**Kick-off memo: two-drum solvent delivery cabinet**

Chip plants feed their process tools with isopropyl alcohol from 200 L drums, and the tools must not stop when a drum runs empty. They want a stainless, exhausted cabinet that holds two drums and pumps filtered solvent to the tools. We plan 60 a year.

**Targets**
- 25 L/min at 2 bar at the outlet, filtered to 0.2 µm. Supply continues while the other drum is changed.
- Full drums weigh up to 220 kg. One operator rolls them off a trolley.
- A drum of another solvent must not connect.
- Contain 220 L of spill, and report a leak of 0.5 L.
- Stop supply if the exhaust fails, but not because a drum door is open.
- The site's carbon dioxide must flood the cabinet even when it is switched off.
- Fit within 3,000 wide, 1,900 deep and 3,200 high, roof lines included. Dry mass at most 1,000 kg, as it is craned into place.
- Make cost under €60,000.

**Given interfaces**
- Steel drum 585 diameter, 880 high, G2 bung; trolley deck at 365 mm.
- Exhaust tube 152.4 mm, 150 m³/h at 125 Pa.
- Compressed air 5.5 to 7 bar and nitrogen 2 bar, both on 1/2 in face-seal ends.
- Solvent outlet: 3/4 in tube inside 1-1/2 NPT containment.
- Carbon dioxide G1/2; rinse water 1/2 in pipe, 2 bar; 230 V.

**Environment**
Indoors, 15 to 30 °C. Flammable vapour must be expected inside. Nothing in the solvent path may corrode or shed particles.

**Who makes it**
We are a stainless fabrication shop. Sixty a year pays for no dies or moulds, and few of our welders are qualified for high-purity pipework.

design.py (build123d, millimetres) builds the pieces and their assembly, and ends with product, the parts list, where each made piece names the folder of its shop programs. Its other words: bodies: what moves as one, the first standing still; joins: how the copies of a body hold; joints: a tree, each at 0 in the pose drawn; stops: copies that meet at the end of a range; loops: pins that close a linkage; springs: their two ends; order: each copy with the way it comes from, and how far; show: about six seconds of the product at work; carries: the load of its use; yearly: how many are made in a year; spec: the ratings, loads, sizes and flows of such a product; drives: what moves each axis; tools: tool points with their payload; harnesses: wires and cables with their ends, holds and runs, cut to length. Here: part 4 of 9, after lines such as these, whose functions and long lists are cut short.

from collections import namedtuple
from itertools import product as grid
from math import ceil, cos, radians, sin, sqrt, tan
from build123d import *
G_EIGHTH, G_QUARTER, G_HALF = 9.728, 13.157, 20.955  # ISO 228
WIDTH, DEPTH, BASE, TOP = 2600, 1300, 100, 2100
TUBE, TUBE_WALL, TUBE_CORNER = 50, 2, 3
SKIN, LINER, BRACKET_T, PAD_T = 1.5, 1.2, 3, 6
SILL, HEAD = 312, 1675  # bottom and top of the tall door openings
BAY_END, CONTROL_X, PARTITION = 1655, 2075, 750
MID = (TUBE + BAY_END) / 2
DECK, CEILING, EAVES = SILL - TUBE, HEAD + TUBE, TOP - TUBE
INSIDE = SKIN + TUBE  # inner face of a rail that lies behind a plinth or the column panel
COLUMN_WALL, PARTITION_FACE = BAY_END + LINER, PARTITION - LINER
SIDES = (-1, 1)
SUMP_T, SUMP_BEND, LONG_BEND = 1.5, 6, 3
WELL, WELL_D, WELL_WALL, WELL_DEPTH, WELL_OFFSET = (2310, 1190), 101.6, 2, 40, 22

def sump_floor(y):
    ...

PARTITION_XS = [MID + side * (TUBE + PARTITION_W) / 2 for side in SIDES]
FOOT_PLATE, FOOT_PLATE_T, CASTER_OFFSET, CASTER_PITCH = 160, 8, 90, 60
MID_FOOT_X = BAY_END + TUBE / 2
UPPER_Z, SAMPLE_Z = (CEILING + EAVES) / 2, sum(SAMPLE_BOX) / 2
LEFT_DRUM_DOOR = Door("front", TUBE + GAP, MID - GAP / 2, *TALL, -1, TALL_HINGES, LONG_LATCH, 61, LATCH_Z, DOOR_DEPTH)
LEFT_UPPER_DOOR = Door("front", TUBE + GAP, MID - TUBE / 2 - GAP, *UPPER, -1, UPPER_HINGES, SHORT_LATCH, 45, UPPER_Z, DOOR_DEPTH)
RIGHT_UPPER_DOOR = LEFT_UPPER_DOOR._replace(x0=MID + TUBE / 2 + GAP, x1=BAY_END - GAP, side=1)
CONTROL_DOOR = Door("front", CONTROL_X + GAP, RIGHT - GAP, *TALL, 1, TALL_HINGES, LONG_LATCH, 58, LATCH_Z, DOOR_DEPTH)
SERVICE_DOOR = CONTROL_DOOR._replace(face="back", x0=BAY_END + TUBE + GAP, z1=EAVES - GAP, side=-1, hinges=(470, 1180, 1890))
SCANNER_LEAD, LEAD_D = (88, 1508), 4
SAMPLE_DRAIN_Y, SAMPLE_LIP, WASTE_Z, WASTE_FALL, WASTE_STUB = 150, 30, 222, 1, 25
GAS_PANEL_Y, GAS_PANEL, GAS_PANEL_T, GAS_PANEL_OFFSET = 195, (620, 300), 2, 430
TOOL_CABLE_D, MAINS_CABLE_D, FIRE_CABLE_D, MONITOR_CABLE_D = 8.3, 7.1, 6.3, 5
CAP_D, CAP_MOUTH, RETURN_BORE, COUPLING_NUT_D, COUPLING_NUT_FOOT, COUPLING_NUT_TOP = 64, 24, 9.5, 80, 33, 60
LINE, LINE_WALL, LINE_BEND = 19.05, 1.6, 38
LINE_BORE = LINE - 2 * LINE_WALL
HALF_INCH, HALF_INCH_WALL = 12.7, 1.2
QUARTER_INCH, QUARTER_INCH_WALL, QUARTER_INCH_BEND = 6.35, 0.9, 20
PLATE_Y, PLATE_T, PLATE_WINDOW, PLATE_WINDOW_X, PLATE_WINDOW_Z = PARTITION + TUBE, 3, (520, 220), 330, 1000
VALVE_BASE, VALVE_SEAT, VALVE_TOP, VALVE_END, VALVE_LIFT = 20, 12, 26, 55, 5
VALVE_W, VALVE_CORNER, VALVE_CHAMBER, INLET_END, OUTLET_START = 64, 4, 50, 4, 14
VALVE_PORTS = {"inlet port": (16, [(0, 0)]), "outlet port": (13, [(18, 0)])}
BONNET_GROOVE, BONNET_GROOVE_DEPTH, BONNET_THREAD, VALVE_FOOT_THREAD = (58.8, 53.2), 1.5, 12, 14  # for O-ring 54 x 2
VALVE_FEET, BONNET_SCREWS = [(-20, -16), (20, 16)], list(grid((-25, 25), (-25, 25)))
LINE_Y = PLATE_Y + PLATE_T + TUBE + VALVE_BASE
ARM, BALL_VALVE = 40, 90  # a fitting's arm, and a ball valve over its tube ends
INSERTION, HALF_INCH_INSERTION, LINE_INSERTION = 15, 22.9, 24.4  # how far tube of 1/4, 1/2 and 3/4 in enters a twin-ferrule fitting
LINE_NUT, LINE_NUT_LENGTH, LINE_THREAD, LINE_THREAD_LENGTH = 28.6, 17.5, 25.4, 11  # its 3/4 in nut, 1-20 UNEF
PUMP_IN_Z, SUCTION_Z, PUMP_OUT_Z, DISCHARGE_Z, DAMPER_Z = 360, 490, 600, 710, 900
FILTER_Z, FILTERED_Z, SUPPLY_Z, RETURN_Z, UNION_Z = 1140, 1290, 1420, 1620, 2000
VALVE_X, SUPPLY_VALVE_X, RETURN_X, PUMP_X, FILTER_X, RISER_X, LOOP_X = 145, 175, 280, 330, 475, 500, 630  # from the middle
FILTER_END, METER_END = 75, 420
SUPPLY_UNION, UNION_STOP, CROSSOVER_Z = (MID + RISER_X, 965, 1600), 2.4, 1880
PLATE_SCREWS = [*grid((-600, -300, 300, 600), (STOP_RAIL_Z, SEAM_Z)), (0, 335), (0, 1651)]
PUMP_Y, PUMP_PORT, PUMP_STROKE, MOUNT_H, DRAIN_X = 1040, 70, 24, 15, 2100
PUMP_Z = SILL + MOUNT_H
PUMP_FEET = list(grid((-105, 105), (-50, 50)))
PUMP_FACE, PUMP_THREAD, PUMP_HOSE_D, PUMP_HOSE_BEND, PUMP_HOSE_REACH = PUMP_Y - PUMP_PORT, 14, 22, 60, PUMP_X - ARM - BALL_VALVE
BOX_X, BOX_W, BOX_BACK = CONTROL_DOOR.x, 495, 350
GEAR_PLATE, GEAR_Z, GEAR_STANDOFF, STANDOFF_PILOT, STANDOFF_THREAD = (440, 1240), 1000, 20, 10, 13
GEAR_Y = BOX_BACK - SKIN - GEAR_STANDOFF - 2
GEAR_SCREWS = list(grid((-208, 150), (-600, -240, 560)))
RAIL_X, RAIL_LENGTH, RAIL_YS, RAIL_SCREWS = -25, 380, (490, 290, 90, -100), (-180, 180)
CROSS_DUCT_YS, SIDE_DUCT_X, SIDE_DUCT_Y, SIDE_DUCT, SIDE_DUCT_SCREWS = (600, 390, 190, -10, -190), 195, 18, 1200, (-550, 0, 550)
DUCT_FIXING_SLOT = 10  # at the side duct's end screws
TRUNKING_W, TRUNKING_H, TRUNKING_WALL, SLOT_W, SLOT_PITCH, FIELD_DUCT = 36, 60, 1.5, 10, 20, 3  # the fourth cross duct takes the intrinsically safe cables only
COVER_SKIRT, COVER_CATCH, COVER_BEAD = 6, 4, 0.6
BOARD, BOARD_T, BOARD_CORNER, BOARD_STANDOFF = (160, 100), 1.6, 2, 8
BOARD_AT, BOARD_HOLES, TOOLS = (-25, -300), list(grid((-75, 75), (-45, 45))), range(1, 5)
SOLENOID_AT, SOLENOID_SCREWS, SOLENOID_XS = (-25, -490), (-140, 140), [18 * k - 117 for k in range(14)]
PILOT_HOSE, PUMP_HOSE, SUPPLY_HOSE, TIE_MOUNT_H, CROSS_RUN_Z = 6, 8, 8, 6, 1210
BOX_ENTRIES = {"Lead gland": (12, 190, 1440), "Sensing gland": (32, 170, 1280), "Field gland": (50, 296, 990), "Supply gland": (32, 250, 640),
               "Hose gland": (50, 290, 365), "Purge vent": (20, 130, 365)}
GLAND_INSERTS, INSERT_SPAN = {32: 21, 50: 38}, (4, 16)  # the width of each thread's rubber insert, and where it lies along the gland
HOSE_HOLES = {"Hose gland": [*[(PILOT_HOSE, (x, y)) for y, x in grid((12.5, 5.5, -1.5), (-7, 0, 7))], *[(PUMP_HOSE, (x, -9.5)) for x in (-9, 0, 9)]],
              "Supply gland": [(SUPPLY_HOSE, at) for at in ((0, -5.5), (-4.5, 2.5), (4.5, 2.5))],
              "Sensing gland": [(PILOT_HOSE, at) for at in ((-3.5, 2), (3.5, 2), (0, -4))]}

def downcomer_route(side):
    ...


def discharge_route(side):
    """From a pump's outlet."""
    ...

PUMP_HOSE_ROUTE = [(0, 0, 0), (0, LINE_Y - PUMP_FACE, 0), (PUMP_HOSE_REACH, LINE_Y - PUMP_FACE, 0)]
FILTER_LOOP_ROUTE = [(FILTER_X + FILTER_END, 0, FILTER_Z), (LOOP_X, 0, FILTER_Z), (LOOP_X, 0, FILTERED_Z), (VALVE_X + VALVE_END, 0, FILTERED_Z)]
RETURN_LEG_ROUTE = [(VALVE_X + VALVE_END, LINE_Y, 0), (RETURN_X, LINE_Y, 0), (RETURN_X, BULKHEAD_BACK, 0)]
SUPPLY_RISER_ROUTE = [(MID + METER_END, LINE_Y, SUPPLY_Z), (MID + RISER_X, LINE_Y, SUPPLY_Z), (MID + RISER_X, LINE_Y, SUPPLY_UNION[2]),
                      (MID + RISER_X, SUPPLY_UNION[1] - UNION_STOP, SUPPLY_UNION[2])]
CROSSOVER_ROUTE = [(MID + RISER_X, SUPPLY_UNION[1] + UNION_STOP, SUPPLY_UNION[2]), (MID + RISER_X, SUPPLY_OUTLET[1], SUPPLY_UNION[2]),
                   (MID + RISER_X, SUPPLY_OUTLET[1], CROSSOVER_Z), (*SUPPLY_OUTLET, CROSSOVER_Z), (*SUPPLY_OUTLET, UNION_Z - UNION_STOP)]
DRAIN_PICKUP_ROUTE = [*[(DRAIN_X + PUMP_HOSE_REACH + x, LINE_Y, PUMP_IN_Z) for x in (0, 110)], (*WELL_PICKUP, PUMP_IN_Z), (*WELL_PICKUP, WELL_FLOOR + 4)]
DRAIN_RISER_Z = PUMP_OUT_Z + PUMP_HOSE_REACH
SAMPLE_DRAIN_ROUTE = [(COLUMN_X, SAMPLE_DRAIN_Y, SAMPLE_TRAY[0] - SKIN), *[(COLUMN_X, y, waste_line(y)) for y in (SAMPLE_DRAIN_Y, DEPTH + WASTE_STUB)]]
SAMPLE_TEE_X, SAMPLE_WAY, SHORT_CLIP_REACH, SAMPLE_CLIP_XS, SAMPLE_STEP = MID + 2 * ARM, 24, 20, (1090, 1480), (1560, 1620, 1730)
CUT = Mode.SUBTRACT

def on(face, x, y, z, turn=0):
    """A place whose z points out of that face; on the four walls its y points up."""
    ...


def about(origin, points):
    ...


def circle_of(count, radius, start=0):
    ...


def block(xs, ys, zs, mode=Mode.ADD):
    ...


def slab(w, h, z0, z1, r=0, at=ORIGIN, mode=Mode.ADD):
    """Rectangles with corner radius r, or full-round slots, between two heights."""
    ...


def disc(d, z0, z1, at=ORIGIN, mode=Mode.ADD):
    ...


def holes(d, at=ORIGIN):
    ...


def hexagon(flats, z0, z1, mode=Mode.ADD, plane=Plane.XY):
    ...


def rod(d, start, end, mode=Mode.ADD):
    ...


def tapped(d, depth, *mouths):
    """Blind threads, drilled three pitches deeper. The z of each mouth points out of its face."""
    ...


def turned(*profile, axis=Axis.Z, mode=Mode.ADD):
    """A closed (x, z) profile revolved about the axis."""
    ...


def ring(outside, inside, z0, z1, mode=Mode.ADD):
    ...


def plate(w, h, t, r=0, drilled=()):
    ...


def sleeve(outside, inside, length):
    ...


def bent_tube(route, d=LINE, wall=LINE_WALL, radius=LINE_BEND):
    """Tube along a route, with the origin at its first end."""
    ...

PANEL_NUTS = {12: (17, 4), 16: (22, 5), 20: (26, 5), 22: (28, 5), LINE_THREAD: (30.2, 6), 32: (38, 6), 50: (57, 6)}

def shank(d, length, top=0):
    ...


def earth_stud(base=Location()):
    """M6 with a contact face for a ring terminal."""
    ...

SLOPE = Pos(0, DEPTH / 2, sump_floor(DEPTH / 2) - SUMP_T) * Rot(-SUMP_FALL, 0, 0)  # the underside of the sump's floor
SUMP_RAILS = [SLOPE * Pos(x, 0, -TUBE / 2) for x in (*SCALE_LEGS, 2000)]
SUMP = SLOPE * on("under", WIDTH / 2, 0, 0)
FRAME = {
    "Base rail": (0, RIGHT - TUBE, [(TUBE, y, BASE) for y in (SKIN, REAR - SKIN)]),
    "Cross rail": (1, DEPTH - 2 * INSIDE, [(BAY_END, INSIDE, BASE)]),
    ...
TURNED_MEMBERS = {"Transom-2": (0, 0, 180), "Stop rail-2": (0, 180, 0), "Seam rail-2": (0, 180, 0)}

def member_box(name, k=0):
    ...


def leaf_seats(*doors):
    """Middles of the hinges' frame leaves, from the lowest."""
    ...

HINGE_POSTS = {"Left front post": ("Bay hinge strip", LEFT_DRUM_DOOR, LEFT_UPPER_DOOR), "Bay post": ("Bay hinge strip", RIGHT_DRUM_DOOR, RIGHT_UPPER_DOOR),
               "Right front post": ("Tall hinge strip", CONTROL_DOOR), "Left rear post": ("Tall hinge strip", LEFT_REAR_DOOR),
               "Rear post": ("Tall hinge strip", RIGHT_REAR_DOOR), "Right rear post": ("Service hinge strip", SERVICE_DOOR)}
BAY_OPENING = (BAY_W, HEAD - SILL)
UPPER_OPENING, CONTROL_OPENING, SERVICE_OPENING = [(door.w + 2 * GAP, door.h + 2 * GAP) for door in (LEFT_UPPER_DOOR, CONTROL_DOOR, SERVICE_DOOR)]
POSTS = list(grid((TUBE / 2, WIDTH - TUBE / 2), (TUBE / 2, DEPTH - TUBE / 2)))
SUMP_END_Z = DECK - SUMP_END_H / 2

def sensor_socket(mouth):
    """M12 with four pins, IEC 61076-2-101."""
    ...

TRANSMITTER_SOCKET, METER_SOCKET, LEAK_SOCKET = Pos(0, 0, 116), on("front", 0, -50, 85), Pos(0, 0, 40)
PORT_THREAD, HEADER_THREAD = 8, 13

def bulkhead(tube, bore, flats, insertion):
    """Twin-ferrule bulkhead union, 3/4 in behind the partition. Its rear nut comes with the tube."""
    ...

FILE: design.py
def make_compression_nut():
    with BuildPart() as piece:
        hexagon(LINE_NUT, 0, LINE_NUT_LENGTH)
        holes(LINE)
        disc(LINE_THREAD, LINE_NUT_LENGTH - LINE_THREAD_LENGTH, LINE_NUT_LENGTH, mode=CUT)
    return piece.part


def make_suction_bulkhead():
    return bulkhead(LINE, LINE_BORE, LINE_NUT, LINE_INSERTION)


def make_return_bulkhead():
    return bulkhead(HALF_INCH, RETURN_BORE, 22, HALF_INCH_INSERTION)


# ---------------------------------------------------------------- Manifold and pumps


def make_valve_body():
    """Flow along x: in under the seat in the middle, out through the port beside it."""
    with BuildPart() as piece:
        slab(VALVE_W, VALVE_W, -VALVE_BASE, VALVE_TOP, VALVE_CORNER)
        rod(LINE, (-VALVE_END, 0, 0), (VALVE_END, 0, 0))
        rod(LINE_BORE, (-VALVE_END, 0, 0), (INLET_END, 0, 0), CUT)
        rod(LINE_BORE, (OUTLET_START, 0, 0), (VALVE_END, 0, 0), CUT)
        disc(VALVE_CHAMBER, VALVE_SEAT, VALVE_TOP, mode=CUT)
        for d, at in VALVE_PORTS.values():
            disc(d, -2, VALVE_SEAT, at, CUT)
        ring(*BONNET_GROOVE, VALVE_TOP - BONNET_GROOVE_DEPTH, VALVE_TOP, CUT)
        tapped(5, BONNET_THREAD, *[Pos(*spot, VALVE_TOP) for spot in BONNET_SCREWS])
        tapped(6, VALVE_FOOT_THREAD, *[on("under", *spot, -VALVE_BASE) for spot in VALVE_FEET])
    return piece.part


PISTON_Z, ACTUATOR_PORT = 72, Vector(0, 42, 68)


def make_actuator_case():
    with BuildPart() as piece:
        slab(VALVE_W, VALVE_W, VALVE_TOP, VALVE_TOP + 8, VALVE_CORNER)
        turned((0, VALVE_TOP - 4), (24.95, VALVE_TOP - 4), (24.95, VALVE_TOP + 8), (16, 40), (16, 54), (29, 62), (29, 112), (26, 115), (0, 115))
        holes(5.5, BONNET_SCREWS)
        disc(8.1, VALVE_TOP - 4, 115, mode=CUT)
        disc(50.1, PISTON_Z, PISTON_Z + 10 + VALVE_LIFT, mode=CUT)
        rod(12, ACTUATOR_PORT, ACTUATOR_PORT - (0, 16, 0))
        rod(PILOT_HOSE, ACTUATOR_PORT, ACTUATOR_PORT - (0, 12, 0), CUT)
    return piece.part


def make_valve_stem():
    """PTFE-faced plug, stem and piston; the stem's tip shows the lift."""
    with BuildPart() as piece:
        disc(20, VALVE_SEAT, VALVE_SEAT + 4)
        disc(8, VALVE_SEAT, 117)
        disc(50, PISTON_Z, PISTON_Z + 10)
    return piece.part

def make_valve_standoff():
    """A length of the frame's tube, through which the valve's two screws pass."""
    with BuildPart() as piece:
        with BuildSketch(Plane.YZ):
            RectangleRounded(TUBE, TUBE, TUBE_CORNER)
            RectangleRounded(TUBE - 2 * TUBE_WALL, TUBE - 2 * TUBE_WALL, TUBE_CORNER - TUBE_WALL, mode=CUT)
        extrude(amount=VALVE_W / 2 - 2, both=True)
        holes(6.6, VALVE_FEET)
    return piece.part


def line_place(x, z, flow=1):
    """A place on the manifold, x from the middle, for a piece that is passed toward +x (1), -x (-1) or upward (0)."""
    return on("back", MID + x, LINE_Y, z, 90 + 90 * flow)


# Each valve: its place from the middle, its height, and the way of its flow
VALVES = {f"{hand} {duty} valve": (side * VALVE_X, z, side * outward)
          for duty, z, outward in (("drum", SUCTION_Z, -1), ("filter inlet", FILTER_Z, 1), ("filter outlet", FILTERED_Z, -1), ("return", RETURN_Z, 1))
          for hand, side in zip(("left", "right"), SIDES)} | {"supply valve": (SUPPLY_VALVE_X, SUPPLY_Z, 1)}
VALVE_SCREWS = [line_place(*spot) * Pos(x, y, PLATE_Y - LINE_Y) * Rot(180, 0, 0) for spot in VALVES.values() for x, y in VALVE_FEET]
FILTER_FEET = [(-18, 0), (18, 0)]
FILTER_SCREWS = [on("front", MID + side * FILTER_X + x, PLATE_Y, FILTER_Z) for side in SIDES for x, _ in FILTER_FEET]


def make_valve_plate():
    """A cross with its origin behind the filter tee, and two windows that leave room to open the filters' clamps. It floats 1 each way under its flanged screws."""
    half = [(40, 324), (200, 440), (200, 540), (60, 640), (60, 845), (625, 845), (625, 1265), (230, 1265), (230, 1663)]
    screws = [(spot.position.X - MID, spot.position.Z) for spot in VALVE_SCREWS + FILTER_SCREWS]
    with BuildPart() as piece:
        with BuildSketch() as outline:
            Polygon(*about((0, FILTER_Z), half + [(-x, z) for x, z in reversed(half)]), align=None)
            fillet(outline.vertices(), 8)
        extrude(amount=-PLATE_T)
        holes(6.6, about((0, FILTER_Z), screws))
        holes(7, about((0, FILTER_Z), PLATE_SCREWS))
        holes(SAMPLE_WAY, about((MID, FILTER_Z), [(SAMPLE_TEE_X, SUPPLY_Z)]))
        slab(*PLATE_WINDOW, -PLATE_T, 0, 20, [(side * PLATE_WINDOW_X, PLATE_WINDOW_Z - FILTER_Z) for side in SIDES], CUT)
    return piece.part


def weld_fitting(arms):
    ends = [(x, y, 0) for x, y in circle_of(4, ARM)[:arms]]
    slab(24, 24, -12, 12, 3)
    for end in ends:
        rod(LINE, (0, 0, 0), end)
    slab(17, 17, -8.5, 8.5, mode=CUT)
    for end in ends:
        rod(LINE_BORE, (0, 0, 0), end, CUT)


def make_tee():
    with BuildPart() as piece:
        weld_fitting(3)
    return piece.part


DRAIN_BOSS = 24


def make_drain_tee():
    """The manifold's lowest point, with a G1/8 boss for a bleed valve."""
    with BuildPart() as piece:
        disc(18, 0, DRAIN_BOSS)
        weld_fitting(3)
        disc(4, 0, DRAIN_BOSS, mode=CUT)
        disc(G_EIGHTH, DRAIN_BOSS - PORT_THREAD, DRAIN_BOSS, mode=CUT)
    return piece.part


BALL_D, BALL_STEM = 26, 10


def make_ball_valve_body():
    with BuildPart() as piece:
        slab(36, 40, -20, 20, 4)
        disc(20, 20, 32)
        rod(LINE, (-BALL_VALVE / 2, 0, 0), (BALL_VALVE / 2, 0, 0))
        rod(LINE_BORE, (-BALL_VALVE / 2, 0, 0), (BALL_VALVE / 2, 0, 0), CUT)
        disc(BALL_D + 0.1, -12.05, 12.05, mode=CUT)
        disc(BALL_STEM + 0.1, 0, 32, mode=CUT)
    return piece.part


def make_ball_valve_handle():
    with BuildPart() as piece:
        disc(BALL_D, -12, 12)
        disc(BALL_STEM, 0, 36)
        slab(70, 14, 32.1, 46, 7)
        rod(LINE_BORE, (-BALL_D, 0, 0), (BALL_D, 0, 0), CUT)
    return piece.part


def make_cross():
    with BuildPart() as piece:
        weld_fitting(4)
    return piece.part


def in_line(half, *profile):
    """A unit that is welded into the line along x, its body turned about z."""
    with BuildPart() as piece:
        turned(*profile)
        rod(LINE, (-half, 0, 0), (half, 0, 0))
        rod(LINE_BORE, (-half, 0, 0), (half, 0, 0), CUT)
    return piece.part


def make_sample_tee():
    """The orifice in its branch holds the sample, and any leak of the sample line, to 0.5 L/min at 2.8 bar."""
    socket, orifice = QUARTER_INCH / 2, 0.4
    return in_line(ARM, (0, -12), (14, -12), (14, 12), (7, 16), (7, ARM), (socket, ARM), (socket, ARM - INSERTION), (2.3, ARM - INSERTION), (2.3, 11),
                   (orifice, 11), (orifice, 0), (0, 0))


def make_relief_valve():
    return in_line(70, (0, -22), (28, -22), (28, 24), (18, 30), (18, 95), (12, 100), (12, 118), (0, 118))


def make_pulsation_damper():
    return in_line(100, (0, -25), (45, -25), (75, 12), (75, 24), (83, 24), (83, 42), (75, 42), (75, 85), (62, 112), (35, 128), (9, 132), (9, 148), (0, 148))


def make_back_pressure_regulator():
    return in_line(60, (0, -22), (36, -22), (36, 30), (22, 48), (22, 85), (8, 85), (8, 95), (27, 95), (27, 118), (0, 118))


def make_flow_meter():
    with BuildPart() as piece:
        add(in_line(70, (0, -22), (30, -22), (30, 22), (12, 28), (12, 55), (38, 55), (38, 112), (0, 112)))
        sensor_socket(METER_SOCKET)
    return piece.part


def make_pressure_transmitter():
    with BuildPart() as piece:
        turned((LINE_BORE / 2, 0), (LINE / 2, 0), (LINE / 2, 25), (15, 28), (15, 100), (7, 104), (0, 104), (0, 25), (LINE_BORE / 2, 25))
        sensor_socket(TRANSMITTER_SOCKET)
    return piece.part


def make_short_spool():
    return sleeve(LINE, LINE_BORE, VALVE_X - VALVE_END - ARM)


def make_damper_spool():
    return sleeve(LINE, LINE_BORE, FILTER_Z - ARM - DAMPER_Z - 100)


def make_filter_spool():
    return sleeve(LINE, LINE_BORE, FILTER_X - FILTER_END - VALVE_X - VALVE_END)


def make_left_downcomer():
    return bent_tube(downcomer_route(-1))


def make_right_downcomer():
    return bent_tube(downcomer_route(1))


def pump_hose(route):
    """From a G1/2 swivel nipple in the pump's port to a compression end on a tube. It takes up the pump's shake on its mounts."""
    hose, end = bent_tube(route, PUMP_HOSE_D, (PUMP_HOSE_D - LINE_BORE) / 2, PUMP_HOSE_BEND), Plane(route[-1], z_dir=Vector(route[-1]) - Vector(route[-2]))
    with BuildPart() as nipple:
        disc(G_HALF, 2 - PUMP_THREAD, 0)
        hexagon(27, 0, 10)
        disc(24, 10, 35)
        holes(LINE_BORE)
    with BuildPart() as socket:
        disc(24, -33, LINE_INSERTION)
        hexagon(27, -8, 0)
        hexagon(LINE_NUT, LINE_INSERTION - LINE_NUT_LENGTH, LINE_INSERTION)
        holes(LINE_BORE)
        disc(LINE, 0, LINE_INSERTION, mode=CUT)
    with BuildPart() as piece:
        add([hose, on("front", *route[0]) * nipple.part, end * socket.part])
    return piece.part


def make_left_discharge_hose():
    return pump_hose(discharge_route(-1))


def make_right_discharge_hose():
    return pump_hose(discharge_route(1))


def make_pump_hose():
    return pump_hose(PUMP_HOSE_ROUTE)


def make_filter_loop():
    return bent_tube(FILTER_LOOP_ROUTE)


def make_return_leg():
    return bent_tube(RETURN_LEG_ROUTE)


def make_supply_riser():
    return bent_tube(SUPPLY_RISER_ROUTE)


def make_supply_crossover():
    return bent_tube(CROSSOVER_ROUTE)


def make_drain_pickup():
    return bent_tube(DRAIN_PICKUP_ROUTE)


def make_drain_riser():
    return sleeve(LINE, LINE_BORE, UNION_Z - UNION_STOP - DRAIN_RISER_Z)


def union(tube, bore, flats, stop_at, insertion):
    half = stop_at + insertion
    with BuildPart() as piece:
        disc(tube + 5, -half, half)
        for low, high in ((-half, -9), (-4, 4), (9, half)):
            hexagon(flats, low, high)
        holes(bore)
        for low in (-half, stop_at):
            disc(tube, low, low + insertion, mode=CUT)
    return piece.part


def make_union():
    return union(LINE, LINE_BORE, LINE_NUT, UNION_STOP, LINE_INSERTION)


def make_sample_union():
    return union(QUARTER_INCH, 4.6, 14.3, 5, INSERTION)


FILTER_JOINT = -45  # the 4 in clamp joint, below the ports
FILTER_VENT, FILTER_DRAIN, FILTER_INLET = 44, -314, (-38, 0)


def make_filter_head():
    """In at -x to the outside of the cartridge, out at +x from its core. A pad on each side lets it face either way.

    The vent stands on the inlet passage, where the gas gathers that the wet membrane holds back; the core clears through the outlet.
    """
    reach = LINE_Y - PLATE_Y - PLATE_T
    with BuildPart() as piece:
        turned((0, FILTER_JOINT), (59.5, FILTER_JOINT), (59.5, FILTER_JOINT + 3), (50.8, FILTER_JOINT + 6), (50.8, 14), (40, 22), (0, 24))
        disc(18, 14, FILTER_VENT, [FILTER_INLET])
        block((-28, 28), (-reach, reach), (-10, 10))
        rod(LINE, (-FILTER_END, 0, 0), (FILTER_END, 0, 0))
        rod(LINE_BORE, (-FILTER_END, 0, 0), (-31, 0, 0), CUT)
        rod(LINE_BORE, (0, 0, 0), (FILTER_END, 0, 0), CUT)
        disc(18, FILTER_JOINT, 9, [FILTER_INLET, (0, 0)], CUT)
        disc(44, FILTER_JOINT, FILTER_JOINT + 15, mode=CUT)
        disc(4, 0, FILTER_VENT, [FILTER_INLET], CUT)
        disc(G_EIGHTH, FILTER_VENT - PORT_THREAD, FILTER_VENT, [FILTER_INLET], CUT)
        for (x, _), side in grid(FILTER_FEET, SIDES):
            rod(6, (x, side * reach, 0), (x, side * (reach - 15), 0), CUT)
    return piece.part


def make_filter_cartridge():
    with BuildPart() as piece:
        turned((0, -268), (34.5, -268), (34.5, -14), (22.02, -14), (22.02, 15), (15, 15), (15, -260), (0, -260))
        for k in range(8):
            rod(12, (-35, 0, -36 - 30 * k), (35, 0, -36 - 30 * k), CUT)
    return piece.part


def make_filter_gasket():
    """1.8 thick, which the clamp squeezes to 1.5."""
    with BuildPart() as piece:
        ring(119, 97.4, -0.15, 1.65)
    return piece.part


def make_filter_bowl():
    with BuildPart() as piece:
        turned((48.7, 0), (59.5, 0), (59.5, -3), (50.8, -6), (50.8, -272), (42, -288), (8, -296), (8, FILTER_DRAIN), (2, FILTER_DRAIN), (2, -294), (41, -286),
               (48.7, -271))
        disc(G_EIGHTH, FILTER_DRAIN, FILTER_DRAIN + PORT_THREAD, mode=CUT)
    return piece.part


CLAMP_PINS, CLAMP_PIN, CLAMP_EYE, CLAMP_W, CLAMP_TONGUE, CLAMP_SPLIT = 75, 6, 16, 18, 8, 2  # its hinge lies at +x, the pivot of its swing bolt at -x
CLAMP_BOLT, CLAMP_BOLT_END, CLAMP_PIVOT, CLAMP_SEAT, WING_NUT_H = 8, 40, -12, 15, 20


def clamp_half(side):
    """Half a grooved ring toward -y or +y, with a fork for the swing bolt. The halves stand apart, so the bolt draws their flanks onto the flanges."""
    half, edge = CLAMP_W / 2, side * CLAMP_SPLIT / 2
    turned((53.7, 5.75), (59.5, 3.75), (59.5, -3.75), (53.7, -5.75), (53.7, -half), (65, -half), (65, half), (53.7, half))
    block((-70, 70), (edge, -side * 70), (-half, half), CUT)
    block((-CLAMP_PINS - CLAMP_EYE / 2, -60), (edge, CLAMP_SEAT if side > 0 else CLAMP_PIVOT - CLAMP_EYE / 2), (-half, half))
    slab(CLAMP_EYE + 2, 100, -CLAMP_TONGUE / 2 - 0.2, CLAMP_TONGUE / 2 + 0.2, at=[(-CLAMP_PINS, 0)], mode=CUT)


def clamp_knuckle(side, width):
    with BuildSketch() as outline:
        with Locations((CLAMP_PINS, 0)):
            Circle(CLAMP_EYE / 2)
        Polygon(*[(x, side * y) for x, y in ((61, 6), (CLAMP_PINS, 0), (CLAMP_PINS + 5, 6), (59, 26))][::side], align=None)
    extrude(outline.sketch, width / 2, both=True)


def make_filter_clamp_jaw():
    half, pivot = CLAMP_W / 2, (-CLAMP_PINS, CLAMP_PIVOT)
    with BuildPart() as piece:
        clamp_half(-1)
        clamp_knuckle(-1, CLAMP_W)
        slab(CLAMP_EYE + 2, 100, -CLAMP_TONGUE / 2 - 0.2, CLAMP_TONGUE / 2 + 0.2, at=[(CLAMP_PINS, 0)], mode=CUT)
        disc(CLAMP_PIN, -half - 1, half + 1, [(CLAMP_PINS, 0), pivot])
        disc(CLAMP_EYE - 2, -CLAMP_TONGUE / 2 - 0.1, CLAMP_TONGUE / 2 + 0.1, [pivot])
        rod(CLAMP_BOLT, (*pivot, 0), (-CLAMP_PINS, CLAMP_BOLT_END, 0))
    return piece.part


def make_filter_clamp_swing_jaw():
    """Its tongue turns on the rivet, and the wing nut bears on its fork."""
    with BuildPart() as piece:
        clamp_half(1)
        clamp_knuckle(1, CLAMP_TONGUE)
        holes(CLAMP_PIN + 0.05, [(CLAMP_PINS, 0)])
    return piece.part


def make_filter_clamp_nut():
    wing = [(5, 8), (20, 26), (20, 40), (11, 40), (5, WING_NUT_H)]
    with BuildPart() as piece:
        disc(CLAMP_EYE, 0, WING_NUT_H)
        with BuildSketch(Plane.XZ) as wings:
            Polygon(*wing, *[(-x, z) for x, z in reversed(wing)], align=None)
            fillet([corner for corner in wings.vertices() if abs(corner.X) > CLAMP_EYE / 2], 3)
        extrude(amount=2.5, both=True)
        holes(CLAMP_BOLT)
    return piece.part


PUMP_PORT_ZS = (PUMP_IN_Z - PUMP_Z, PUMP_OUT_Z - PUMP_Z)
PUMP_AXIS = sum(PUMP_PORT_ZS) / 2
PUMP_AIR_PORT, PUMP_STUD = Vector(0, 98, PUMP_AXIS + 22), on("back", 105, 17.5, 90)


def make_pump_case():
    """1/2 in air-driven double-diaphragm pump: G1/2 inlet below and outlet above, both toward -y."""
    ports = PUMP_PORT_ZS
    with BuildPart() as chamber:
        turned((36, 0), (36, 60), (42, 72), (55, 78), (55, 84), (67, 84), (67, 78), (80, 70), (92, 30), (105, 16), (105, 0), axis=Axis.X)
    with BuildPart() as piece:
        with Locations(Pos(0, 0, PUMP_AXIS), Pos(0, 0, PUMP_AXIS) * Rot(0, 0, 180)):
            add(chamber.part)
        slab(72, 90, PUMP_AXIS - 50, PUMP_AXIS + 50)
        block((-25, 25), (45, 78), (PUMP_AXIS - 45, PUMP_AXIS + 45))
        rod(16, PUMP_AIR_PORT, PUMP_AIR_PORT - (0, 20, 0))
        rod(34, (0, 78, PUMP_AXIS - 20), (0, 140, PUMP_AXIS - 20))
        earth_stud(PUMP_STUD)
        disc(38, 8, ports[1] + 20, [(-105, 0), (105, 0)])
        slab(40, 124, 0, 8, 8, [(-105, 0), (105, 0)])
        for z in ports:
            rod(32, (-105, 0, z), (105, 0, z))
            rod(28, (0, 0, z), (0, -PUMP_PORT, z))
            rod(18, (-105, 0, z), (105, 0, z), CUT)
            rod(LINE_BORE, (0, 0, z), (0, -PUMP_PORT, z), CUT)
            rod(G_HALF, (0, PUMP_THREAD - PUMP_PORT, z), (0, -PUMP_PORT, z), CUT)
        disc(22, ports[0] - 11, ports[1] + 11, [(-105, 0), (105, 0)], CUT)
        rod(16.1, (-105, 0, PUMP_AXIS), (105, 0, PUMP_AXIS), CUT)
        rod(PUMP_HOSE, PUMP_AIR_PORT, PUMP_AIR_PORT - (0, 14, 0), CUT)
        for side in SIDES:
            rod(130, (side * (54 - PUMP_STROKE / 2), 0, PUMP_AXIS), (side * (66 + PUMP_STROKE / 2), 0, PUMP_AXIS), CUT)
        disc(6.6, 0, 8, PUMP_FEET, CUT)
    return piece.part


def make_pump_rod():
    with BuildPart() as piece:
        rod(16, (-54, 0, PUMP_AXIS), (54, 0, PUMP_AXIS))
        for side in SIDES:
            rod(90, (side * 54, 0, PUMP_AXIS), (side * 66, 0, PUMP_AXIS))
    return piece.part


def make_pump_mount():
    with BuildPart() as piece:
        shank(6, 10)
        disc(22, 0, MOUNT_H)
        disc(6, 5, MOUNT_H, mode=CUT)
    return piece.part


# ---------------------------------------------------------------- Control gear

RAIL_HOLES = [(RAIL_X + x, y) for y in RAIL_YS for x in RAIL_SCREWS]
CROSS_DUCT_HOLES = [(RAIL_X + x, y) for y in CROSS_DUCT_YS for x in RAIL_SCREWS]
SIDE_DUCT_HOLES = [(SIDE_DUCT_X, SIDE_DUCT_Y + y) for y in SIDE_DUCT_SCREWS]
SOLENOID_HOLES = [(SOLENOID_AT[0] + x, SOLENOID_AT[1]) for x in SOLENOID_SCREWS]
BOARD_POSTS = [(BOARD_AT[0] + x, BOARD_AT[1] + y) for x, y in BOARD_HOLES]


def make_gear_plate():
    return plate(*GEAR_PLATE, 2, 3, [(6.6, GEAR_SCREWS), (4, RAIL_HOLES + CROSS_DUCT_HOLES + SIDE_DUCT_HOLES + SOLENOID_HOLES), (4.2, BOARD_POSTS)])


def make_weld_standoff():
    """Its pilot locates it in the back of the box. The thread is blind, so the box stays tight."""
    with BuildPart() as piece:
        disc(20, 0, GEAR_STANDOFF)
        disc(STANDOFF_PILOT, -SKIN, 0)
        tapped(6, STANDOFF_THREAD, Pos(0, 0, GEAR_STANDOFF))
    return piece.part


def make_board_standoff():
    return sleeve(4.2, 3, 10)


def make_din_rail():
    """EN 60715 top hat, 35 x 7.5."""
    half = [(13.5, 0), (13.5, 6.5), (17.5, 6.5), (17.5, 7.5), (12.5, 7.5), (12.5, 1)]
    with BuildPart() as piece:
        with BuildSketch(Plane.YZ):
            Polygon(*half, *[(-y, z) for y, z in reversed(half)], align=None)
        extrude(amount=RAIL_LENGTH / 2, both=True)
        holes(4.5, [(x, 0) for x in RAIL_SCREWS])
    return piece.part


def wire_duct(length, screws, windows=(), slots=()):
    """Fingers are broken out of one wall at each window."""
    with BuildPart() as piece:
        slab(length, TRUNKING_W, 0, TRUNKING_H)
        slab(length, TRUNKING_W - 2 * TRUNKING_WALL, TRUNKING_WALL, TRUNKING_H, mode=CUT)
        slab(SLOT_W, TRUNKING_W, 6, TRUNKING_H, at=[(x, 0) for x in range((SLOT_PITCH - length) // 2, length // 2, SLOT_PITCH)], mode=CUT)
        for x in windows:
            slab(TRUNKING_W, 4, 6, TRUNKING_H, at=[(x, TRUNKING_W / 2)], mode=CUT)
        slab(length, 2 * COVER_BEAD, TRUNKING_H - COVER_SKIRT, TRUNKING_H - COVER_CATCH, at=[(0, side * TRUNKING_W / 2) for side in SIDES], mode=CUT)
        holes(4.5, [(x, 0) for x in screws])
        for x in slots:
            slab(DUCT_FIXING_SLOT, 4.5, 0, TRUNKING_WALL, 4.5 / 2, [(x, 0)], CUT)
    return piece.part


def make_cross_duct():
    return wire_duct(RAIL_LENGTH, RAIL_SCREWS)


def make_side_duct():
    rows = [y for k, y in enumerate(CROSS_DUCT_YS) if k != FIELD_DUCT] + [BOARD_AT[1], SOLENOID_AT[1]]
    foot, middle, head = SIDE_DUCT_SCREWS
    return wire_duct(SIDE_DUCT, [middle], [y - SIDE_DUCT_Y for y in rows], [foot, head])


def duct_cover(length):
    """The beads along its skirts snap into the grooves of the duct's fingers."""
    with BuildPart() as piece:
        slab(length, TRUNKING_W + 2 * TRUNKING_WALL, TRUNKING_H - COVER_SKIRT, TRUNKING_H + TRUNKING_WALL)
        slab(length, TRUNKING_W - 2 * COVER_BEAD, 0, TRUNKING_H, mode=CUT)
        slab(length, TRUNKING_W, TRUNKING_H - COVER_CATCH, TRUNKING_H, mode=CUT)
    return piece.part


# Each device: its rail, how many, width, height, depth, terminals in a row, grams, colour, what is bought
Device = namedtuple("Device", "rail copies w h depth ways grams colour bought")
DEVICES = {
    "Lamp terminals": Device(0, 1, 36, 56, 48, 7, 60, "grey", "7 feed-through terminals 2.5 mm2"),
    "Safety relay": Device(0, 1, 45, 100, 115, 12, 240, "yellow", "configurable safety relay 24 V 3 W, 16 inputs, 4 outputs"),
    "Contactor": Device(0, 2, 45, 70, 80, 4, 230, "dark grey", "contactor relay 24 V 3 W, force-guided: coil A1-A2, make 13-14, break 21-22, make 33-34"),
    "Power supply": Device(0, 1, 32, 100, 100, 4, 450, "silver", "power supply 230 V to 24 V 5 A 120 W"),
    "Breaker": Device(0, 2, 36, 85, 72, 2, 220, "white", "circuit breaker 2-pole C4"),
    "Isolator": Device(0, 1, 36, 85, 72, 2, 180, "light grey", "switch disconnector 2-pole 230 V 25 A"),
    "Earth terminals": Device(0, 1, 31, 56, 48, 5, 80, "green", "5 earth terminals 4 mm2"),
    "Controller": Device(1, 1, 110, 100, 78, 16, 420, "dark grey", "programmable controller 24 V 12 W, 14 inputs, 10 outputs"),
    "Signal module": Device(1, 3, 50, 100, 78, 14, 190, "dark grey", "input and output module 24 V 3 W"),
    "Station relay": Device(1, 1, 45, 100, 115, 12, 240, "yellow", "configurable safety relay 24 V 3 W, 8 inputs, 4 outputs"),
    "Fire relay": Device(1, 1, 26, 100, 115, 4, 160, "red", "extinguishant release module 24 V 1 W, zone 2, detector supply fused at 0.5 A, volt-free release, alarm, fault and shutdown contacts"),
    "Barrier": Device(2, 5, 19, 90, 100, 4, 140, "blue", "intrinsic safety barrier 24 V 1 W, two channels"),
    "Repeater": Device(2, 3, 33, 90, 100, 8, 200, "blue", "intrinsically safe repeater 24 V 4 W, two channels, each with a supply of 24 V 50 mA, group IIA"),
    "Weighing module": Device(2, 2, 19, 90, 100, 4, 200, "blue", "intrinsically safe load cell transmitter 24 V 3 W"),
    "Pressure switch": Device(2, 2, 30, 70, 60, 3, 90, "black", "differential pressure switch 24 V, set from 20 to 300 Pa, bears 10 kPa"),
    "Air switch": Device(2, 1, 30, 70, 60, 3, 110, "light grey", "compressed-air pressure switch 24 V, set from 1 to 10 bar, bears 15 bar, push-in 6"),
    "Fuse strip": Device(3, 1, 75, 56, 48, 12, 160, "grey", "bridged terminals 2.5 mm2: one feed and 11 fuse holders with F 1.6 A"),
    "Terminal strip": Device(3, 1, 75, 56, 48, 12, 110, "grey", "12 bridged feed-through terminals 2.5 mm2"),
}
SERIAL_PORT, NETWORK_PORT = (-35, 0), (35, 0)
SWITCH_PORTS = {"high": (0, 7), "low": (0, -7)}  # a port without a hose reads the air in the box


def shoulder(unit):
    """Height of the ledge that carries a device's terminal screws."""
    return min(unit.depth - 12, 42)


def terminal_x(unit, number):
    return (number - 0.5) * unit.w / unit.ways - unit.w / 2


def rail_device(name):
    unit = DEVICES[name]
    with BuildPart() as piece:
        slab(unit.w, unit.h, 4.5, shoulder(unit))
        slab(unit.w, unit.h - 40, 4.5, unit.depth)
        slab(unit.w, 35.1, 6.4, 7.5, mode=CUT)
        slab(unit.w, 33.8, 4.5, 6.4, mode=CUT)
        screws = [(terminal_x(unit, k + 1), up * (unit.h / 2 - 8)) for k in range(unit.ways) for up in SIDES]
        disc(2.8 if unit.w < 6 * unit.ways else 4.5, shoulder(unit) - 4, unit.depth, screws, CUT)
        if name == "Controller":
            slab(11.9, 6.9, unit.depth - 14, unit.depth, at=[SERIAL_PORT, NETWORK_PORT], mode=CUT)  # RJ45
        if name == "Pressure switch":
            disc(PILOT_HOSE, unit.depth - 14, unit.depth, SWITCH_PORTS.values(), CUT)
        if name == "Air switch":
            disc(PILOT_HOSE, unit.depth - 14, unit.depth, [SWITCH_PORTS["high"]], CUT)
        if name == "Fire relay":
            slab(8.6, 41, unit.depth - 8.5, unit.depth, mode=CUT)  # pluggable terminal, 8 x 5.08
    return piece.part


def make_interface_board():
    """An optocoupler for each tool's request, and a relay for its ready contact."""
    with BuildPart() as piece:
        slab(*BOARD, 0, BOARD_T, BOARD_CORNER)
        holes(3.2, BOARD_HOLES)
    return piece.part


# The nets on its two sockets, from pin 1 onward
PANEL_PINS = ["+24V", "0V", *[f"{signal}{k}" for k in TOOLS for signal in ("REQUEST", "READY")]]
TOOL_PINS = [f"TOOL{k}_{line}" for k in reversed(TOOLS) for line in ("NO", "COM", "RETURN", "CALL")]
# On the fire relay; it holds its fault contact shut only while it has its supply and both detectors answer
FIRE_PINS = ["STANDBY_24V", "STANDBY_0V", "RELEASE_NO", "RELEASE_COM", "FIRE_NO", "FIRE_COM", "FAULT_NC", "FAULT_COM"]
SOLENOID_SOCKET = on("right", 130, 0, 20)
SOLENOID_STATIONS = dict(zip((*VALVES, "drain pump", "left pump", "right pump"), SOLENOID_XS))  # what each station drives, and its place
SOLENOID_PINS = [*SOLENOID_STATIONS, *[None] * (len(SOLENOID_XS) - len(SOLENOID_STATIONS)), "0V"]  # D-sub 15: pin n is the coil of station n, pin 15 the common
SOLENOID_INLETS = {"pilot air": SOLENOID_XS[3], "left pump air": SOLENOID_STATIONS["left pump"], "right pump air": SOLENOID_STATIONS["right pump"]}


def make_solenoid_bank():
    """The pilot air feeds the first ten stations: nine valves and the drain pump. Each solvent pump has a zone of its own, and two stations are spare."""
    with BuildPart() as piece:
        slab(300, 90, 0, 3)
        slab(260, 90, 3, 35)
        slab(16, 80, 35, 70, at=[(x, 0) for x in SOLENOID_XS])
        for k, x in enumerate(SOLENOID_XS):
            rod(PILOT_HOSE if k < len(VALVES) else PUMP_HOSE, (x, -45, 20), (x, -32, 20), CUT)
        for x in SOLENOID_INLETS.values():
            rod(SUPPLY_HOSE, (x, 45, 20), (x, 32, 20), CUT)
        holes(4.5, [(x, 0) for x in SOLENOID_SCREWS])
        with Locations(SOLENOID_SOCKET):
            Box(25.3, 8.4, 13, mode=CUT)  # D-sub 15
    return piece.part


def bundle(*sizes):
    """Width of a bundle of hoses or cables of these sizes."""
    return round(1.2 * sqrt(sum(d * d for d in sizes)), 1) if sizes[2:] else sum(sizes)


def gland(name, lines):
    """Its insert closes round these hoses or cables."""
    d = BOX_ENTRIES[name][0]
    flats = PANEL_NUTS[d][0]
    with BuildPart() as piece:
        disc(d, -12, 14)
        hexagon(flats, 0, 6)
        hexagon(flats - 2, 14, 32)
        disc(GLAND_INSERTS[d], -12, INSERT_SPAN[0], mode=CUT)
        disc(GLAND_INSERTS[d], INSERT_SPAN[1], 32, mode=CUT)
        for size, at in lines:
            holes(size, [at])
    return piece.part


def hose_gland(name):
    return gland(name, HOSE_HOLES[name])


def make_hose_gland():
    return hose_gland("Hose gland")


def make_supply_gland():
    return hose_gland("Supply gland")


def make_sensing_gland():
    return hose_gland("Sensing gland")


def make_field_gland():
    return gland("Field gland", [(bundle(*[LEAD_D] * 15, MONITOR_CABLE_D), (0, 0))])


def make_tie_mount():
    """The bundle lies along x; the tie passes under the bridge."""
    with BuildPart() as piece:
        slab(25, 25, 0, 2, 3)
        slab(12, 8, 2, TIE_MOUNT_H)
        slab(6, 8, 2, TIE_MOUNT_H - 2, mode=CUT)
    return piece.part


def make_lead_gland():
    with BuildPart() as piece:
        turned((LEAD_D / 2, -8), (6, -8), (6, 5.5), (8.35, 5.5), (8.35, 16), (6, 22), (LEAD_D / 2, 22))
        hexagon(15, 0, 3.5)
    return piece.part


# ---------------------------------------------------------------- Assembly, in the order of the work

UP, DOWN, FORE, AFT, LEFTWARD, RIGHTWARD = (0, 0, 1), (0, 0, -1), (0, -1, 0), (0, 1, 0), (-1, 0, 0), (1, 0, 0)
OUT_FRONT, OUT_REAR = (0, -900, 0), (0, DEPTH, 0)
FLIP = Rot(180, 0, 0)
HANDS = ("left", "right")
places, bodies = {}, {"frame": []}
joins, joints, stops, loops, springs, drives = [], [], [], [], [], []


def point(place, *offset):
    return [round(v, 3) for v in (place * Pos(*offset)).position]


def heading(place, way=UP):
    return [round(v, 6) for v in (place * Pos(way)).position - place.position]


def join(how, copy, *others):
    # On a tube, a "crimp" is the ferrule that a compression nut swages on; the nut undoes for service
    joins.extend([copy, other, how] for other in others)


def joint(name, kind, base, place, axis=UP, **more):
    """A joint, which moves the body of the same name."""
    joints.append({"name": name, "type": kind, "on": base, "moves": name, "at": point(place), "axis": heading(place, axis), **more})


def stop(name, at, *between):
    stops.append({"joint": name, "at": at, "between": between})


class Bench:
    """The steps of one assembly. A piece comes along the z of its place, unless a way or a path is given."""

    def __init__(self, name, body="frame"):
        self.name, self.body, self.steps = name, body, []

    def copy(self, piece, place, body=None):
        places.setdefault(piece, []).append(place)
        name = f"{piece}-{len(places[piece])}"
        bodies.setdefault(body or self.body, []).append(name)
        return name

    def step(self, names, way, travel, how):
        self.steps.append({"put": names, **(how or {"from": list(way), "travel": travel})})
        return names

    def fit_all(self, piece, spots, way=None, travel=30, body=None, **how):
        return self.step([self.copy(piece, spot, body) for spot in spots], way or heading(spots[0]), travel, how)

    def fit(self, piece, place, way=None, travel=30, body=None, **how):
        return self.fit_all(piece, [place], way, travel, body, **how)[0]

    def unit(self, parts, place, way=None, travel=30, **how):
        """The parts of one bought unit, each with its body or None."""
        return self.step([self.copy(piece, place, body) for piece, body in parts.items()], way or heading(place), travel, how)

    def weld(self, piece, place, to, way=None, travel=60, **how):
        name = self.fit(piece, place, way, travel, **how)
        join("weld", name, *to)
        return name

    def weld_all(self, piece, spots, to, way=None, travel=30, **how):
        names = self.fit_all(piece, spots, way, travel, **how)
        for name in names:
            join("weld", name, to)
        return names

    def take(self, other, way=UP, travel=100, **how):
        self.steps.append({"group": other.name, "steps": other.steps})
        self.step(["@" + other.name], way, travel, how)


cabinet = Bench("cabinet")
members = {}


def touching(low, high):
    """The frame members that lie against this box."""
    laps = {name: sorted(min(a, b) - max(c, d) for a, b, c, d in zip(high, top, low, foot)) for name, (foot, top) in members.items()}
    return [name for name, lap in laps.items() if lap[0] > -0.01 and lap[1] > 10]


def weld_members(piece, way, copies=None):
    """TIG welds, all round."""
    for k in copies or range(len(FRAME[piece][2])):
        low, high = member_box(piece, k)
        place = Location((low + high) / 2, TURNED_MEMBERS.get(f"{piece}-{k + 1}", (0, 0, 0)))
        members[cabinet.weld(piece, place, touching(low, high), way)] = (low, high)
    if piece in HINGE_POSTS:
        strip, *doors = HINGE_POSTS[piece]
        depth = TUBE_WALL + (SKIN if piece == "Bay post" else 0)
        cabinet.weld(strip, leaf_seats(*doors)[0] * Pos(0, 0, -depth), [f"{piece}-1"], UP, TOP - SILL)


def weld_sump():
    """Seal-welded and filled for a leak test on the bench. It holds 310 L."""
    bench = Bench("sump")
    floor = bench.fit("Sump", SUMP)
    bench.weld("Sump front", on("front", WIDTH / 2, INSIDE, (DECK + sump_floor(INSIDE) - SUMP_T) / 2), [floor, "Strut-1", "Strut-3"])
    back = bench.weld("Sump back", on("back", WIDTH / 2, DEPTH - INSIDE, SUMP_END_Z), [floor, "Strut-2", "Strut-4"])
    bench.weld("Sump well", SLOPE * Pos(WELL[0], WELL[1] - DEPTH / 2), [floor], DOWN)
    cabinet.take(bench, UP, TOP)  # its rim is seal-welded under the sills and side rails as well
    cabinet.weld("Sample drain", Pos(SAMPLE_DRAIN_ROUTE[0]), [back], path=[heading(Rot(-WASTE_FALL, 0, 0), (0, -82, 0)), (0, 0, TOP)])


def build_frame():
    weld_members("Base rail", UP, [0])
    weld_members("Cross rail", UP)
    weld_members("Base rail", UP, [1])
    for place in SUMP_RAILS:
        cabinet.weld("Sump rail", place, ["Base rail-1", "Base rail-2"], UP)
    for post in ("Left front post", "Right front post", "Left rear post", "Right rear post"):
        weld_members(post, UP)
    weld_members("Side rail", UP, [0, 1])
    weld_members("Strut", UP)
    weld_sump()
    weld_members("Side rail", UP, [2, 3])
    for piece in ("Front sill", "Rear sill", "Inner rail", "Bay rail"):
        weld_members(piece, UP, [0])
    for piece in ("Bay post", "Column post", "Rear post", "Centre post", "Stop rail", "Seam rail", "Pipe rail", "Ceiling rail", "Transom", "Mullion",
                  "Control head rail", "Bay head rail", "Column head rail", "Rear head rail"):
        weld_members(piece, UP if "post" in piece else FORE)
    weld_members("Side rail", UP, [4, 5])
    weld_members("Roof rail", UP)
    weld_members("Bay rail", UP, [1])
    for post, at in zip(("Left front", "Left rear", "Right front", "Right rear"), POSTS):
        bench = Bench(f"{post.lower()} lifting point")
        bench.weld("Weld nut M16", on("under", *at, TOP - FOOT_PLATE_T), [bench.weld("Post cap", Pos(*at, TOP), [f"{post} post-1"])])
        cabinet.take(bench)

FEET = [on("top", x, y, BASE, turn) for x, y, turn in (
    (TUBE / 2, TUBE / 2, 0), (MID_FOOT_X, SKIN + TUBE / 2, 90), (WIDTH - TUBE / 2, TUBE / 2, 90),
    (TUBE / 2, DEPTH - TUBE / 2, 270), (MID_FOOT_X, DEPTH - SKIN - TUBE / 2, 180), (WIDTH - TUBE / 2, DEPTH - TUBE / 2, 180))]
PUMP_XS = {"left pump": MID - PUMP_X, "right pump": MID + PUMP_X, "drain pump": DRAIN_X}
GAS_PANELS = [on("front", MID + side * GAS_PANEL_OFFSET, GAS_PANEL_Y, UPPER_Z) for side in SIDES]
GEAR = on("front", BOX_X, GEAR_Y, GEAR_Z)
OPENINGS = [("Bay", "Tall", BAY_OPENING, on("front", MID, 0, LEFT_DRUM_DOOR.z)), ("Bay", "Tall", BAY_OPENING, on("back", MID, DEPTH, LEFT_DRUM_DOOR.z)),
            ("Upper", "Upper", UPPER_OPENING, LEFT_UPPER_DOOR.place), ("Upper", "Upper", UPPER_OPENING, RIGHT_UPPER_DOOR.place),
            ("Control", "Tall", CONTROL_OPENING, CONTROL_DOOR.place), ("Service", "Service", SERVICE_OPENING, SERVICE_DOOR.place)]


def around(place, w, h, depth):
    """The frame members that lie against a panel of that size."""
    corners = list(zip(point(place, -w / 2, -h / 2, 0), point(place, w / 2, h / 2, -depth)))
    return touching([min(c) for c in corners], [max(c) for c in corners])


def partition_place(k, z):
    """The right panel is the left one turned over."""
    return on("back", PARTITION_XS[k], PARTITION, z) if k else on("front", PARTITION_XS[k], PARTITION_FACE, z)
